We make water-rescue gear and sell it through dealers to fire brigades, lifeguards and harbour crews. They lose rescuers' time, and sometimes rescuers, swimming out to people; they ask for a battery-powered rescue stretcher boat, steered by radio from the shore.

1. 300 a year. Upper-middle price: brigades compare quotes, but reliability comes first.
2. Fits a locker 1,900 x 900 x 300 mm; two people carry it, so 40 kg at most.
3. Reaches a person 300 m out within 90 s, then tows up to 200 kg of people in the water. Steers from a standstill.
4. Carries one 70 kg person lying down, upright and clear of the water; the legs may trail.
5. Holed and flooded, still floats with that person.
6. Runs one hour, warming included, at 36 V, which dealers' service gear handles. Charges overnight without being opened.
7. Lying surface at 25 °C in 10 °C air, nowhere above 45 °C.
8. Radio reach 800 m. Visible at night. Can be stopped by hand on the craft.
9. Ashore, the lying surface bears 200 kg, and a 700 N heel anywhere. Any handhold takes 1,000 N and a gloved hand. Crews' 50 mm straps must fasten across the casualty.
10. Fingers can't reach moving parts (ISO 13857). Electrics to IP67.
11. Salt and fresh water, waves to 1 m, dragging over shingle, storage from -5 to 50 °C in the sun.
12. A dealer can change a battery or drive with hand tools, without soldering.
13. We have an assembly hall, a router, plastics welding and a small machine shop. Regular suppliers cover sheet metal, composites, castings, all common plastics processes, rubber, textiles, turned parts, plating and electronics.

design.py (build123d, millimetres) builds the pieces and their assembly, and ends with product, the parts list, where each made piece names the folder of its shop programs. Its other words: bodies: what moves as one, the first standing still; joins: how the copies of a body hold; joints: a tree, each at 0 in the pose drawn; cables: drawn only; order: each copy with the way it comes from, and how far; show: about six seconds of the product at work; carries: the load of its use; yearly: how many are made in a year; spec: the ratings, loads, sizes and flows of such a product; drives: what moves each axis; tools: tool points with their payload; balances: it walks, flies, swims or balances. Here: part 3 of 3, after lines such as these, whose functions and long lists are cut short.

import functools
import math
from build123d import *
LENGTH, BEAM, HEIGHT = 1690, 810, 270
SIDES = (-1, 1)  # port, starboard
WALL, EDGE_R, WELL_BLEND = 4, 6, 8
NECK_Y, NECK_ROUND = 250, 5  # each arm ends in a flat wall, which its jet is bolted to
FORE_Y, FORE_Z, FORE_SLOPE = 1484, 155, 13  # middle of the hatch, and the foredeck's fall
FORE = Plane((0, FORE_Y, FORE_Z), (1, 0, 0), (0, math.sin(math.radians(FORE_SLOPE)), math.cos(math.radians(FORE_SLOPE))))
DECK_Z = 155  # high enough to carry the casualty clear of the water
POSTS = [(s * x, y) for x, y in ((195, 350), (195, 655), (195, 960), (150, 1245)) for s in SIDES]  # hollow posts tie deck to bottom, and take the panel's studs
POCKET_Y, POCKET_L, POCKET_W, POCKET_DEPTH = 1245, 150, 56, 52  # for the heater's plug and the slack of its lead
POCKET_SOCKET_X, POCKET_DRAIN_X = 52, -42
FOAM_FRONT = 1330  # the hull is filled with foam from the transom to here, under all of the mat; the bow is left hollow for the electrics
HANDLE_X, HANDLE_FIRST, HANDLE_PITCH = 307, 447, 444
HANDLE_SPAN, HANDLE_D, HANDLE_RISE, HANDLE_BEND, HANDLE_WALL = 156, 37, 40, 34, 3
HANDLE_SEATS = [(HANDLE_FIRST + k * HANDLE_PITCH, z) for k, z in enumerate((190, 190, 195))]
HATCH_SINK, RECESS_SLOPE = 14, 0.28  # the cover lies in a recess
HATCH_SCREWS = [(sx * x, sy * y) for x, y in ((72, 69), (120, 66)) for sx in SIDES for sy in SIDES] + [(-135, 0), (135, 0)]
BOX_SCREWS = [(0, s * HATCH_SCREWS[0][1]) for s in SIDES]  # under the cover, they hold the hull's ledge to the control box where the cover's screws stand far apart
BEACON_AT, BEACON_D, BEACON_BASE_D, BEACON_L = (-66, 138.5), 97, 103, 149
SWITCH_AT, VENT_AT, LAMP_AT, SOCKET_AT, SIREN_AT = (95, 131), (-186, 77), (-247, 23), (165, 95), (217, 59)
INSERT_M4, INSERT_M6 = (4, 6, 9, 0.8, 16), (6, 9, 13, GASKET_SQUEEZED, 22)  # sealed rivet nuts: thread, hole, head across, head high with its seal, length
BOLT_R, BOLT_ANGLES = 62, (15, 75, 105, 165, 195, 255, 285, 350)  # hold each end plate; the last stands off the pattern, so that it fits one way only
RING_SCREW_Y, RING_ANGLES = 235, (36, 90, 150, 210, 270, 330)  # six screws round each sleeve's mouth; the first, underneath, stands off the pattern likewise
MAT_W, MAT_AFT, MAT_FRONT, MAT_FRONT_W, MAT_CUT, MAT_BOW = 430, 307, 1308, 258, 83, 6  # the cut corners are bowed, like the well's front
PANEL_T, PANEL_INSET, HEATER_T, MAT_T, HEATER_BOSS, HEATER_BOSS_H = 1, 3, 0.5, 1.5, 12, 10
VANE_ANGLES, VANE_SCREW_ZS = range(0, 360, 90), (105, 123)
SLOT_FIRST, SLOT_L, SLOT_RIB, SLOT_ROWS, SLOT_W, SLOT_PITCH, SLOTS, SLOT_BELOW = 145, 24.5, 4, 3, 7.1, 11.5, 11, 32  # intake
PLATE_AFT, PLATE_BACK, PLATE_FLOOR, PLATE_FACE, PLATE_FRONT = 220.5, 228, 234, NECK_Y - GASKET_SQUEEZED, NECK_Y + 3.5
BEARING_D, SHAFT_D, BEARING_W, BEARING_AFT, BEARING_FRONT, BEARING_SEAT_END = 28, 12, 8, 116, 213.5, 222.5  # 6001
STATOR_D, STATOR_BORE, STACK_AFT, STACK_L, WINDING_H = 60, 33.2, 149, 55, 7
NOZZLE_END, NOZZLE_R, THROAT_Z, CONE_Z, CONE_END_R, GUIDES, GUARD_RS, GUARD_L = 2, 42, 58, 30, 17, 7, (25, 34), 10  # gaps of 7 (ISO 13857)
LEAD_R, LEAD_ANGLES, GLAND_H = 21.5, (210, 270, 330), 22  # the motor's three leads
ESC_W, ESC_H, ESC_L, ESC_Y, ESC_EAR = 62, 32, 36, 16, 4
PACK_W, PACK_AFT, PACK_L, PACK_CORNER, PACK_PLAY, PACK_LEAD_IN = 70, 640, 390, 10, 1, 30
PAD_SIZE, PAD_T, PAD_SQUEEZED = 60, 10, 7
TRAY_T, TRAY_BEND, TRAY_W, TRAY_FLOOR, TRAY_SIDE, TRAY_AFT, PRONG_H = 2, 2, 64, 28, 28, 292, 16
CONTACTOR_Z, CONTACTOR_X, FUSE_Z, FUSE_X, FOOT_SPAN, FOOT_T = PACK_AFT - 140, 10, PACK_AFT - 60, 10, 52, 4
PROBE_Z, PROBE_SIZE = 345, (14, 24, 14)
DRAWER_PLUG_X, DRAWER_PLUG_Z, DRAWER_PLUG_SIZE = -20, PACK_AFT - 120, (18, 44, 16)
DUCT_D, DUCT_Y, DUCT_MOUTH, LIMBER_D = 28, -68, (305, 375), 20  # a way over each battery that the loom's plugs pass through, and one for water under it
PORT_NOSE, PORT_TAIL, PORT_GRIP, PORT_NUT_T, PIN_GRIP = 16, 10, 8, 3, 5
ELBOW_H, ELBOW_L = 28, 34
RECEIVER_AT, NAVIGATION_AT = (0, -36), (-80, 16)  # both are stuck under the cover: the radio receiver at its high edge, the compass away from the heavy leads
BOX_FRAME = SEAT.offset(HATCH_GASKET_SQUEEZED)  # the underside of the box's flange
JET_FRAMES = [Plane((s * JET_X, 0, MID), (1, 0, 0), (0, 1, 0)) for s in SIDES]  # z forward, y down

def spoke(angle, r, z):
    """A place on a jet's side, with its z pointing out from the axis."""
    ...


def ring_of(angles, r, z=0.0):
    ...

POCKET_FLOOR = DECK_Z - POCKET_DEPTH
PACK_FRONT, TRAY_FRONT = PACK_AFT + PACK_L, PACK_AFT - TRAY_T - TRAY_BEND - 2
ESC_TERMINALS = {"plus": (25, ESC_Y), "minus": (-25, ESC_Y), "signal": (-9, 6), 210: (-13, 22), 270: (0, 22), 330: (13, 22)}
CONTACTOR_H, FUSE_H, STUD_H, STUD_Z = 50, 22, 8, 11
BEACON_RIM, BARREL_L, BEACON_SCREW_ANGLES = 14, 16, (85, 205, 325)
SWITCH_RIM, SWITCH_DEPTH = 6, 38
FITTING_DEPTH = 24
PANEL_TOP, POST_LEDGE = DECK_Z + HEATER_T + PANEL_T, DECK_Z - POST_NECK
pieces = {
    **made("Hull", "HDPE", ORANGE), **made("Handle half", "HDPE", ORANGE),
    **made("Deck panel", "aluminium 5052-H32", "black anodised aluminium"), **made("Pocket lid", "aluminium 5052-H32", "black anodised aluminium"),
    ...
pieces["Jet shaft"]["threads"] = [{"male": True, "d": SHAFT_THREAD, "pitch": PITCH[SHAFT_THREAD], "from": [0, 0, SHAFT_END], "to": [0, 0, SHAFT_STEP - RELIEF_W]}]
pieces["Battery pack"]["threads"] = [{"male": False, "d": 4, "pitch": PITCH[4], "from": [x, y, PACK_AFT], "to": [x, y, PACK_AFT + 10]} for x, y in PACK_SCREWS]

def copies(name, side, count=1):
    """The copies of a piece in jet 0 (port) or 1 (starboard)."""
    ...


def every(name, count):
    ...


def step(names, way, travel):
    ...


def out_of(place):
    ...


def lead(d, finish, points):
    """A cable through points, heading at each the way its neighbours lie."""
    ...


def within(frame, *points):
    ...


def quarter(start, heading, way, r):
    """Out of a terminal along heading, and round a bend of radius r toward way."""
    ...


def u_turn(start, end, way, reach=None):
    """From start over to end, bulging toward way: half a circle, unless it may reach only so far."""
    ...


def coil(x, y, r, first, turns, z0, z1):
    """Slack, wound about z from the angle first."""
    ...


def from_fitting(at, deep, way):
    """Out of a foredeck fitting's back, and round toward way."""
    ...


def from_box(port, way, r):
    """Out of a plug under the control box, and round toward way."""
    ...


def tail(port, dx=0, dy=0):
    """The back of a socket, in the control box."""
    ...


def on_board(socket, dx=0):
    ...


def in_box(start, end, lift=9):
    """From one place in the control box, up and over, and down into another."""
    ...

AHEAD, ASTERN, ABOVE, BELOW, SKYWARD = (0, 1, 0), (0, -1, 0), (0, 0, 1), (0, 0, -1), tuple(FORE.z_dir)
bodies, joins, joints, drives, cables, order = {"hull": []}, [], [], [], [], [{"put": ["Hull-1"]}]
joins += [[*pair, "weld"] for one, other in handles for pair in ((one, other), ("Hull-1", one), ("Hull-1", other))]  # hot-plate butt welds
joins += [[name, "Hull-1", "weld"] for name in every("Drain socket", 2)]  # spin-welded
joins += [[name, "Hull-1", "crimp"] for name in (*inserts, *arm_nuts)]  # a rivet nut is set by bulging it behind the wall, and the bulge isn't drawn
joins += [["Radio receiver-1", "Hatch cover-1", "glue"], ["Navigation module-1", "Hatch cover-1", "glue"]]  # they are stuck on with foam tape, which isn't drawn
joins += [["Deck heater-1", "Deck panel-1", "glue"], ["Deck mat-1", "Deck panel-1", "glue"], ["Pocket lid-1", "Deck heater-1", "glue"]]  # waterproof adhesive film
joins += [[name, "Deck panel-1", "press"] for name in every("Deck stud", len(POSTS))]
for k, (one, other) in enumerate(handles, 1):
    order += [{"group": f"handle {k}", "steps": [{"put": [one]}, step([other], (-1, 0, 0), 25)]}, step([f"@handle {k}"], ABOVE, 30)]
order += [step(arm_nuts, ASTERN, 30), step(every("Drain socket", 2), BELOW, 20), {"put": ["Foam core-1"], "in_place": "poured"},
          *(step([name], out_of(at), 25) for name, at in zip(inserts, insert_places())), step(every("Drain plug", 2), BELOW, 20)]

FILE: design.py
for side, (s, label, jet) in enumerate(zip(SIDES, ("port", "starboard"), JET_FRAMES)):
    one = lambda name: copies(name, side)[0]
    inner, outer, seals = copies("Bearing inner ring", side, 2), copies("Bearing outer ring", side, 2), copies("Shaft seal", side, 2)
    bodies[f"{label} rotor"] = [*map(one, ("Jet shaft", "Motor rotor", "Shaft circlip", "Drive pin", "Impeller", "Impeller washer", "Impeller nut")), *inner]
    joints.append({"name": f"{label} jet", "type": "hinge", "on": "hull", "moves": f"{label} rotor", "at": within(jet, (0, 0, BEARING_AFT))[0], "axis": AHEAD})
    drives.append({"joint": f"{label} jet", "by": [one("Motor stator"), one("Motor rotor")], "rated": 2, "peak": 3.5, "speed": 30000, "brake": False})
    joins += [[one("Motor stator"), one("Motor housing"), "glue"], [one("Motor rotor"), one("Jet shaft"), "glue"],  # retaining compound
              [one("Vane housing"), one("Jet sleeve"), "glue"],  # the screws carry; sealant beds the pads, and a bead round the bell's lip keeps air out of the intake
              [one("Drive pin"), one("Jet shaft"), "press"],  # m6 in H7; the ends of the impeller's slot keep it in
              *([ring, one("Jet shaft"), "press"] for ring in inner), *([name, one("Motor housing"), "press"] for name in seals),
              [one("Shaft circlip"), one("Jet shaft"), "snap"], [one("Bore circlip"), one("Motor housing"), "snap"],
              *([nut, one("Battery tray"), "press"] for nut in copies("Clinch nut", side, 4)),
              [one("Drawer plug"), one("Battery tray"), "glue"], [one("Water sensor"), one("Battery tray"), "glue"], [one("Pack pad"), one("Battery pack"), "glue"]]  # self-adhesive
    radially = lambda names, angles: [step([name], out_of(jet.location * spoke(a, 0, 0)), 25) for name, a in zip(names, angles)]
    order += [
        {"group": f"{label} drawer", "steps": [
            {"put": [one("Battery tray")]}, step(copies("Clinch nut", side, 4), BELOW, 10), step([one("Battery pack")], AHEAD, 30), step(copies("Pack screw", side, 2), ASTERN, 15),
            step([one("Contactor"), one("Fuse holder"), one("Drawer plug")], ABOVE, 70), step(copies("Switchgear screw", side, 4), ABOVE, 70),
            step([one("Water sensor")], BELOW, 10), step([one("Pack pad")], AHEAD, 10)]},
        step([f"@{label} drawer"], ASTERN, PACK_FRONT + PAD_T + 20 - NECK_Y), step([one("Arm gasket")], ASTERN, 30),
        {"group": f"{label} shaft", "steps": [{"put": [one("Jet shaft")]}, step([one("Motor rotor")], ASTERN, 170), step([inner[1], outer[1]], AHEAD, 15)]},
        {"group": f"{label} motor", "steps": [
            {"put": [one("Motor housing")]}, step([one("Motor stator"), one("Motor windings")], AHEAD, 90), step([inner[0], outer[0]], ASTERN, 35),
            step([one("Bore circlip")], ASTERN, 25), step([f"@{label} shaft"], AHEAD, 185), step([one("Shaft circlip")], ASTERN, 75),
            step([seals[0]], ASTERN, 75), step([seals[1]], ASTERN, 70), step([one("Drive pin")], (1, 0, 0), 25)]},
        {"group": f"{label} drive", "steps": [
            {"put": [one("End plate")]}, step([one("Sleeve O-ring")], AHEAD, 15), step([one("Motor O-ring")], ASTERN, 15), step([f"@{label} motor"], ASTERN, 20),
            step(copies("Motor screw", side, 6), ASTERN, 20), step([one("Anode")], ASTERN, 20), step([one("Anode screw")], ASTERN, 25),
            step(copies("Cable gland", side, 3), AHEAD, 35), step([one("Speed controller")], AHEAD, 40), step(copies("Controller screw", side, 4), AHEAD, 40)]},
        step([f"@{label} drive"], ASTERN, 60), step(copies("Plate bolt", side, len(BOLT_ANGLES)), ASTERN, 45),
        {"group": f"{label} duct", "steps": [
            {"put": [one("Jet sleeve")]}, step([one("Vane housing")], AHEAD, 160), *radially(copies("Vane screw", side, 8), [a for a in VANE_ANGLES for _ in VANE_SCREW_ZS])]},
        step([f"@{label} duct"], ASTERN, 215), *radially(copies("Sleeve screw", side, 6), RING_ANGLES),
        step([one("Impeller")], ASTERN, 105), step([one("Impeller washer")], ASTERN, 70), step([one("Impeller nut")], ASTERN, 70),
        step([one("Nozzle")], ASTERN, 105), step(copies("Nozzle screw", side, 6), ASTERN, 110)]

    # Power, 8 mm2: pack, fuse, contactor, speed controller and back, coiled so that the drive can be laid aside; then the three phases through their glands
    esc_top, outlet = PLATE_FLOOR + ESC_L + 3, PACK_AFT - 18
    fuse_top, contactor_top = TRAY_FLOOR - FUSE_H - STUD_H - 2.5, TRAY_FLOOR - CONTACTOR_H - STUD_H - 2.5
    plus, minus, signal = (ESC_TERMINALS[k] for k in ("plus", "minus", "signal"))
    slack = lambda *winding: coil(10, -2, *winding)
    cables += [
        lead(5.5, "red rubber", within(jet, (FUSE_X + 9, -18, outlet), (FUSE_X + 9, -18, outlet - 2), (FUSE_X + 5, -12, outlet - 17), (FUSE_X, fuse_top, FUSE_Z + STUD_Z))),
        lead(5.5, "red rubber", within(jet, (FUSE_X, fuse_top, FUSE_Z - STUD_Z), (FUSE_X, -10, FUSE_Z - 26), (CONTACTOR_X, -29, CONTACTOR_Z + 28), (CONTACTOR_X, contactor_top, CONTACTOR_Z + STUD_Z))),
        lead(5.5, "red rubber", within(jet, (*plus, esc_top), (*plus, esc_top + 3), (22, 17, 297), *slack(19, 90, 2.25, 310, 373), (-5, -16, 380), (3, -27, 398), (8, -31, 430),
                                       (CONTACTOR_X, contactor_top, CONTACTOR_Z - STUD_Z))),
        lead(5.5, "black rubber", within(jet, (*minus, esc_top), (*minus, esc_top + 3), (-22, 8, 293), (-10, -11, 304), *slack(19, 270, 1.75, 310, 359), (-10, -14, 366), (-16, -22, 386),
                                         (-16, -21, CONTACTOR_Z - 40), (-16, -21, CONTACTOR_Z + 20), (-6, -19, FUSE_Z - 10), *((9, -18, outlet - out) for out in (4, 0))))]
    for a, gland_at, colour in zip(LEAD_ANGLES, ring_of(LEAD_ANGLES, LEAD_R), ("blue", "yellow", "black")):
        start, end = ESC_TERMINALS[a], tuple(gland_at.position)[:2]
        loop = u_turn((*start, esc_top + 3), (*end, esc_top + 3), (0, 0, 1))
        cables.append(lead(4.5, f"{colour} rubber", within(jet, (*start, esc_top), *loop, (*end, PLATE_FLOOR + GLAND_H + 3), (*end, PLATE_FLOOR), (*end, STACK_AFT + STACK_L + WINDING_H))))

    # The drawer's thin leads meet in its plug: speed controller, contactor coil, water sensor, and the pack's service and charging leads
    plug_y, plug_aft, plug_front = TRAY_FLOOR - DRAWER_PLUG_SIZE[2] / 2, DRAWER_PLUG_Z - DRAWER_PLUG_SIZE[1] / 2, DRAWER_PLUG_Z + DRAWER_PLUG_SIZE[1] / 2
    to_pack = lambda dx: [(DRAWER_PLUG_X + dx, plug_y + 3, z) for z in (plug_front, plug_front + 20)] + [(DRAWER_PLUG_X + dx, 2, FUSE_Z + 15), *((-17 + dx, -22, z) for z in (PACK_AFT - 14, PACK_AFT - 10))]
    cables += [
        lead(4, "black rubber", within(jet, *to_pack(3))), lead(4, "orange rubber", within(jet, *to_pack(-3))),
        lead(2.5, "white rubber", within(jet, (*signal, esc_top), (*signal, esc_top + 3), (-6, 0, 292), (1, -9, 303), *slack(10, 270, 2.5, 308, 382), (1, 9, 388), (-7, 9, 402), (-13, 7, 430), (-19, 0, plug_aft),
                                         *u_turn((DRAWER_PLUG_X, -1, plug_front + 4), (DRAWER_PLUG_X, plug_y - 4, plug_front + 4), (0, 0, 1)), (DRAWER_PLUG_X, plug_y - 4, plug_front))),
        lead(2.5, "grey rubber", within(jet, (DRAWER_PLUG_X + 5, plug_y - 4, plug_front), *u_turn((DRAWER_PLUG_X + 5, plug_y - 4, plug_front + 3), (2, plug_y - 4, plug_front + 3), (0, 0, 1)), (2, plug_y - 4, CONTACTOR_Z + 19))),
        lead(2.5, "blue rubber", within(jet, (0, 37, PROBE_Z + PROBE_SIZE[1] / 2), (0, 37, plug_aft), *((x, y, plug_front + z) for x, y, z in (
            (-8, 38, -19), (-24, 37, -6), (-36, 27, 2), (-39, 12, 10), (-38, 0, 19), (-33, -5, 29), (-25, 3, 36), (-24, 13, 28), (-26, plug_y - 3, 8), (-26, plug_y - 3, 0)))))]

    # The loom is one cable of nine cores with a plug moulded on each end, red to port and green to starboard, and is drawn through the duct as it is.
    # It runs aft along the tray before it turns up into the duct, so the drawer slides out until its plug is in the open; in the bow it lies slack enough to lift the control box out
    in_arm = within(jet, (DRAWER_PLUG_X, plug_y, plug_aft), (DRAWER_PLUG_X, plug_y, DUCT_MOUTH[1]), *u_turn((DRAWER_PLUG_X, plug_y, DUCT_MOUTH[1] - 22), (-6, DUCT_Y, DUCT_MOUTH[1] - 22), (0, 0, -1), 38),
                    (-5, DUCT_Y, DUCT_MOUTH[1]), *((0, DUCT_Y, z) for z in (PACK_AFT, PACK_FRONT, FOAM_FRONT - 20, FOAM_FRONT)))
    in_bow = [(s * x, y, z) for x, y, z in ((301, 1355, 143), (290, 1395, 122), (266, 1425, 88), (230, 1432, 56), (192, 1410, 36), (162, 1370, 31), (128, 1347, 37), (97, 1352, 45), (84, 1376, 46))]
    cables.append(lead(8, "red rubber" if s < 0 else "green rubber", [*in_arm, *in_bow, *from_box(label, ASTERN, 26)[::-1]]))

# The foredeck's fittings go in from above, plug and lead first; their nuts come through the hatch, and pass over the plugs
for names, nut, at, reach in ((["Beacon base-1", "Beacon lens-1", "Beacon lamp-1"], "Panel nut M22-1", BEACON_AT, BARREL_L), (["Main switch-1", "Switch knob-1"], "Panel nut M22-2", SWITCH_AT, SWITCH_DEPTH),
                              (["Battery lamp-1"], "Panel nut M16-1", LAMP_AT, FITTING_DEPTH), (["Charging socket-1"], "Panel nut M16-2", SOCKET_AT, FITTING_DEPTH),
                              (["Siren-1"], "Panel nut M16-3", SIREN_AT, FITTING_DEPTH), (["Vent-1"], "Panel nut M12-1", VENT_AT, BARREL_L)):
    drop = max(reach, HATCH_SINK + INSERT_M4[4])  # and under the hatch's rivet nuts
    order += [step(names, SKYWARD, reach + 10), {"put": [nut], "path": [tuple(FORE.z_dir * -drop), tuple(FORE.x_dir * -at[0] - FORE.y_dir * at[1]), tuple(FORE.z_dir * (drop + 30))]}]
groundward = tuple(-FORE.z_dir)
LEADS = ("Loom", "Starboard loom", "Switch", "Charge lead", "Beacon", "Siren", "Lamp")
order += [
    {"put": ["Heater socket-2"], "path": [(0, 0, -PORT_NOSE - 6), (0, FORE_Y - POCKET_Y, 0), (0, 0, 160)]}, step(["Panel nut M16-4"], ABOVE, 70), step(["Heater plug-1"], ABOVE, 60),
    {"group": "deck", "steps": [{"put": ["Deck panel-1"]}, step(every("Deck stud", len(POSTS)), ABOVE, 35), step(["Deck mat-1"], ABOVE, 20), step(["Deck heater-1"], BELOW, 40),
                                step(["Pocket lid-1"], BELOW, 20)]},
    step(["@deck"], ABOVE, 150), step(every("Deck washer", len(POSTS)), BELOW, POST_LEDGE + 6), step(every("Deck nut", len(POSTS)), BELOW, POST_LEDGE + 6),
    step(["Hatch gasket-1"], SKYWARD, 20),
    {"group": "control box", "steps": [
        {"put": ["Control box-1"]}, step(["Heater socket-1", *(f"{name} socket-1" for name in LEADS)], SKYWARD, 70),
        step([*every("Panel nut M16", 7)[4:], *every("Socket nut M12", 2), *every("Socket nut M8", 3)], groundward, 20),
        step(["Control board-1"], SKYWARD, 60), step(every("Board screw", 4), SKYWARD, 60), step(["Heater lead plug-1", *(f"{name} plug-1" for name in LEADS)], groundward, 20)]},
    step(["@control box"], SKYWARD, 125), step(every("Box screw", len(BOX_SCREWS)), SKYWARD, 30), step(["Hatch gasket-2"], SKYWARD, 20),
    {"group": "hatch", "steps": [{"put": ["Hatch cover-1"]}, step(["Radio receiver-1", "Navigation module-1"], groundward, 20)]},
    step(["@hatch"], SKYWARD, 30), step(every("Hatch screw", len(HATCH_SCREWS)), SKYWARD, 30)]
bodies["switch"] = ["Switch knob-1"]
joints.append({"name": "main switch", "type": "hinge", "on": "hull", "moves": "switch", "at": within(FORE, (*SWITCH_AT, 0))[0], "axis": SKYWARD, "range": [-90, 0], "holds_by": ["Switch knob-1", "Main switch-1"]})

# Each fitting of the foredeck has one potted lead with a plug of its own, and hangs slack enough to lift the control box out
fitting_lead = lambda d, at, deep, way, slack, port, turn: lead(d, "black rubber", [*from_fitting(at, deep, way), *within(FORE, *slack), *from_box(port, turn, 19)[::-1]])
cables += [
    fitting_lead(4, BEACON_AT, BARREL_L, (-0.8, -0.6), [(-140, 80, -42), (-190, 30, -62), (-180, -5, -95), (-135, 6, -113)], "beacon", (-1, -0.1)),
    fitting_lead(3, LAMP_AT, FITTING_DEPTH, (0.1, -1), [(-240, -25, -50), (-205, -50, -75), (-150, -35, -108)], "lamp", (-0.9, -0.4)),
    fitting_lead(3, SIREN_AT, FITTING_DEPTH, (-0.7, 0.7), [(165, 116, -52), (125, 108, -68), (105, 70, -84), (55, 62, -88), (15, 96, -82), (-20, 84, -88), (-36, 52, -104)], "siren", (1, 0.1)),
    fitting_lead(6, SWITCH_AT, SWITCH_DEPTH, (-0.75, -0.65), [(35, 90, -62), (-15, 72, -66), (-42, 36, -82), (-25, 8, -105), (20, 16, -119)], "switch", (-0.9, -0.45)),
    fitting_lead(6, SOCKET_AT, FITTING_DEPTH, (0.3, -1), [(186, 35, -56), (200, -10, -70), (182, -34, -96), (145, -14, -118)], "charge", (0.9, -0.45))]
# The heater's lead lies in a loop round its pocket, so that the deck can be lifted and unplugged; the socket there leads on to the control box
POCKET_LOOP = [(-8, -21, 20), (20, -23, 12), (47, -22, 7), (63, -15, 6), (69, 0, 6), (63, 15, 6), (47, 22, 5), (0, 22, 4), (-47, 22, 4), (-62.5, 15.5, 4), (-69, 0, 4), (-62.5, -15.5, 4), (-47, -21, 4), (-24, -12, 11), (0, -2, 22)]
boss_under, elbow = DECK_Z - HEATER_BOSS_H, POCKET_FLOOR - WALL + ELBOW_H
cables += [
    lead(6, "grey rubber", [*quarter((POCKET_DRAIN_X, POCKET_Y, boss_under), BELOW, (0.8, -0.6), 19), *((x, POCKET_Y + y, POCKET_FLOOR + z) for x, y, z in POCKET_LOOP),
                            *((POCKET_SOCKET_X - ELBOW_L - out, POCKET_Y, elbow) for out in (1, 0))]),
    lead(6, "grey rubber", [*quarter((POCKET_SOCKET_X, POCKET_Y, POCKET_FLOOR - WALL - PORT_TAIL), BELOW, AHEAD, 24), (POCKET_SOCKET_X - 4, FOAM_FRONT, 52), (20, 1368, 38), (-25, 1392, 28), (-34, 1430, 24), (5, 1449, 27),
                            *from_box("heater", (-1, 0), 20)[::-1]])]
# In the box: from its sockets to the board, from the charge lead's socket on to both arms' sockets, and from the two modules with slack to lift the cover
cables += [lead(3, "grey rubber", in_box(start, end, lift)) for start, end, lift in (
    (tail("port", 3, -3), on_board("port pack"), 9), (tail("port", 0, 4), on_board("port drive"), 9), (tail("starboard", -3, -3), on_board("starboard pack"), 9),
    (tail("starboard", -3, 3), on_board("starboard drive"), 4), (tail("heater"), on_board("heater"), 15), (tail("switch"), on_board("switch"), 9),
    (tail("lamp"), on_board("signals", 4), 9), (tail("beacon"), on_board("signals"), 5), (tail("siren"), on_board("signals", -4), 1))]
cables += [lead(3, "orange rubber", in_box(tail("charge", dx), tail(port, out), lift)) for dx, port, out, lift in ((3, "starboard", 4, 19), (-2, "port", -4, 13))]
cables += [lead(2.5, "grey rubber", within(BOX_FRAME, (NAVIGATION_AT[0] + 15, NAVIGATION_AT[1], -2), (NAVIGATION_AT[0] + 19, NAVIGATION_AT[1], -2), (-40, 28, -1), (-20, 46, -1), (15, 46, -4),
                                           *quarter(on_board("navigation") + (0, 0, 12), ABOVE, (-0.8, 0.6), 14)[::-1], on_board("navigation"))),
           lead(2.5, "grey rubber", within(BOX_FRAME, *quarter((RECEIVER_AT[0], RECEIVER_AT[1] + 13, -2), AHEAD, (1, 0, 0), 14), (34, 2, 1), (38, 22, 0), (14, 34, -5),
                                           *quarter(on_board("receiver") + (0, 0, 12), ABOVE, (1, 0.3), 16)[::-1], on_board("receiver")))]

# The floating grab line is tied to both front handles and led under the others.
# The casualty's buckle strap is loose kit, passed through a pair of handles when needed
ROPE_D, ROPE = 5, "#e8482c rope"
GRAB_LINE = [(-334, 1246, 190), (-359, 1195, 182), (-384, 1159, 156), (-407, 1122, 118), (-409, 1077, 114), (-394, 1026, 138), (-363, 977, 174), (-331, 926, 184), (-297, 885, 184), (-280, 842, 183),
             (-280, 805, 184), (-309, 782, 184), (-344, 766, 182), (-385, 748, 153), (-416, 730, 114), (-422, 707, 109), (-411, 679, 116), (-372, 633, 167), (-331, 588, 184), (-295, 557, 184),
             (-278, 523, 184), (-287, 490, 184), (-315, 453, 183), (-337, 404, 181), (-337, 364, 181), (-312, 339, 180), (-277, 337, 175), (-258, 337, 168), (-239, 337, 162), (-211, 335, 161), (-131, 333, 161),
             (-51, 335, 161), (30, 327, 161), (99, 315, 161), (152, 307, 161), (193, 309, 161), (213, 324, 161), (231, 347, 161), (245, 387, 165), (267, 427, 179), (300, 460, 183), (330, 497, 184),
             (337, 535, 184), (326, 571, 184), (308, 639, 184), (294, 726, 184), (279, 788, 183), (279, 832, 183), (304, 884, 184), (332, 936, 184), (338, 1005, 183), (336, 1082, 183), (330, 1165, 186), (322, 1234, 191)]
KNOT_Y, KNOT_Z = HANDLE_SEATS[2][0] - HANDLE_SPAN / 2, HANDLE_SEATS[2][1] - 4
hitch = lambda s, first: [(s * (HANDLE_X + (28.5 - k / 2.5) * math.cos(math.radians(first - 45 * k))), KNOT_Y + (28.5 - k / 2.5) * math.sin(math.radians(first - 45 * k)), KNOT_Z + 0.62 * k) for k in range(1, 15)]
cables += [lead(ROPE_D, ROPE, GRAB_LINE),
           lead(ROPE_D, ROPE, [GRAB_LINE[0], *hitch(-1, -25), (-346, 1265, 196), (-369, 1286, 175), (-390, 1314, 154)]),
           lead(ROPE_D, ROPE, [GRAB_LINE[-1], *hitch(1, -60), (336, 1238, 195), (337, 1171, 186), (343, 1082, 182), (345, 1010, 182)])]

# Rails
#   36 V (30 to 42), 60 A peak in each arm: pack, 80 A fuse, 100 A contactor, 80 A speed controller, three phases to that arm's motor
#   36 V, 3.5 A service from each pack's outlet, through a pole of the main switch and a 5 A fuse: one zone of the heater (2.8 A) on a transistor of its own, and by a diode the converter
#   12 V, 0.8 A from the board's step-down converter: contactor coils, beacon, siren and low-battery lamp, each on a transistor of its own
#   5 V, 0.12 A from the board's regulator: microcontroller, radio receiver, navigation module, the heater's two thermistors, and the water sensors, which sound the siren
#   42 V, 4.5 A into each pack from the charging socket, by way of the control box, the arm's loom and the pack's 7.5 A fuse and blocking diode, so the socket and its leads are dead without the charger
#     The packs run down unevenly, so each has its own pair of pins in the charging socket and the charge lead's plug; the pairs are joined nowhere, and the charger has an isolated 4.5 A channel for each
# Each arm's loom carries its service and charging pairs, the speed controller's pulse, the contactor's coil current and the water sensor.
# The motors are sensorless. Reversing them stops the jets and drags, but gives little thrust astern; the craft turns on one jet.
# Each jet at 2 N m gives 80 N at 2 m/s, or 4.2 m/s empty. The dash at 5 m/s takes 2.7 N m at 4200 rpm, which the speed controllers allow for a set time.
# The heater's 200 W hold the bare mat at 25 C in air down to 7 C; it can't warm what lies under water. Each zone is held to 37 C by its own thermistor under the trunk, and has its cut-out there.
# The film also limits itself at every spot: left on at 42 V, it settles at 40 C under a body, and at 42 C under a thick blanket in warm air.
# A heel of 700 N puts 45 MPa on the pocket's lid, and about 110 MPa on the panel over a sensor's dimple; both yield at 193.
# Hull and jets displace 161 litres. Empty, it floats 3 degrees by the stern with the water just over both shafts. With 70 kg on the middle of the mat it trims 7 degrees in fresh water,
# wets the mat's aft quarter and rights itself with up to 37 N m; it stays upright with that load 50 mm further aft, or with 75 kg. From 90 mm forward of the middle the mat is dry.
# Holed and flooded, its foam still carries it and 85 kg more.
product = {
    "name": "Remote-controlled rescue stretcher boat",
    "yearly": 300,
    "pieces": pieces,
    "bodies": bodies,
    "joins": joins,
    "joints": joints,
    "drives": drives,
    "tools": [{"on": "Deck mat-1", "at": [0, (MAT_AFT + MAT_FRONT) / 2, PANEL_TOP + MAT_T], "payload_kg": 200}],  # afloat, 200 kg is what it tows of people in the water
    "balances": True,
    "cables": cables,
    "order": order,
    "carries": [{"on": ["Deck mat-1"], "newtons": 1960}],
    "show": [{"move": {"main switch": -90}, "seconds": 0.6}, {"light": True, "seconds": 0.5},
             {"move": {"port jet": 1440, "starboard jet": 1440}, "seconds": 2.2, "steady": True},
             {"move": {"port jet": 2520}, "seconds": 1.5, "steady": True},
             {"move": {"port jet": 1800, "starboard jet": 720}, "seconds": 1.2, "steady": True}],
    "spec": {"size": [LENGTH, BEAM, HEIGHT], "grams": 30000, "volts": 36, "ip": 67, "hot": {"Deck heater-1": 45},
             "watts": 1150, "run_hours": 1,  # the mean of an hour's towing with the heater on; a dash takes 2800 W
             "flows": [{"of": "water", "bar": 0.5, "in": within(jet, (2 * SLOT_PITCH, 62, SLOT_FIRST + SLOT_L + SLOT_RIB + SLOT_L / 2))[0], "out": within(jet, (sum(GUARD_RS) / 2, 0, NOZZLE_END + 4))[0], "bore": 6} for jet in JET_FRAMES]},
}
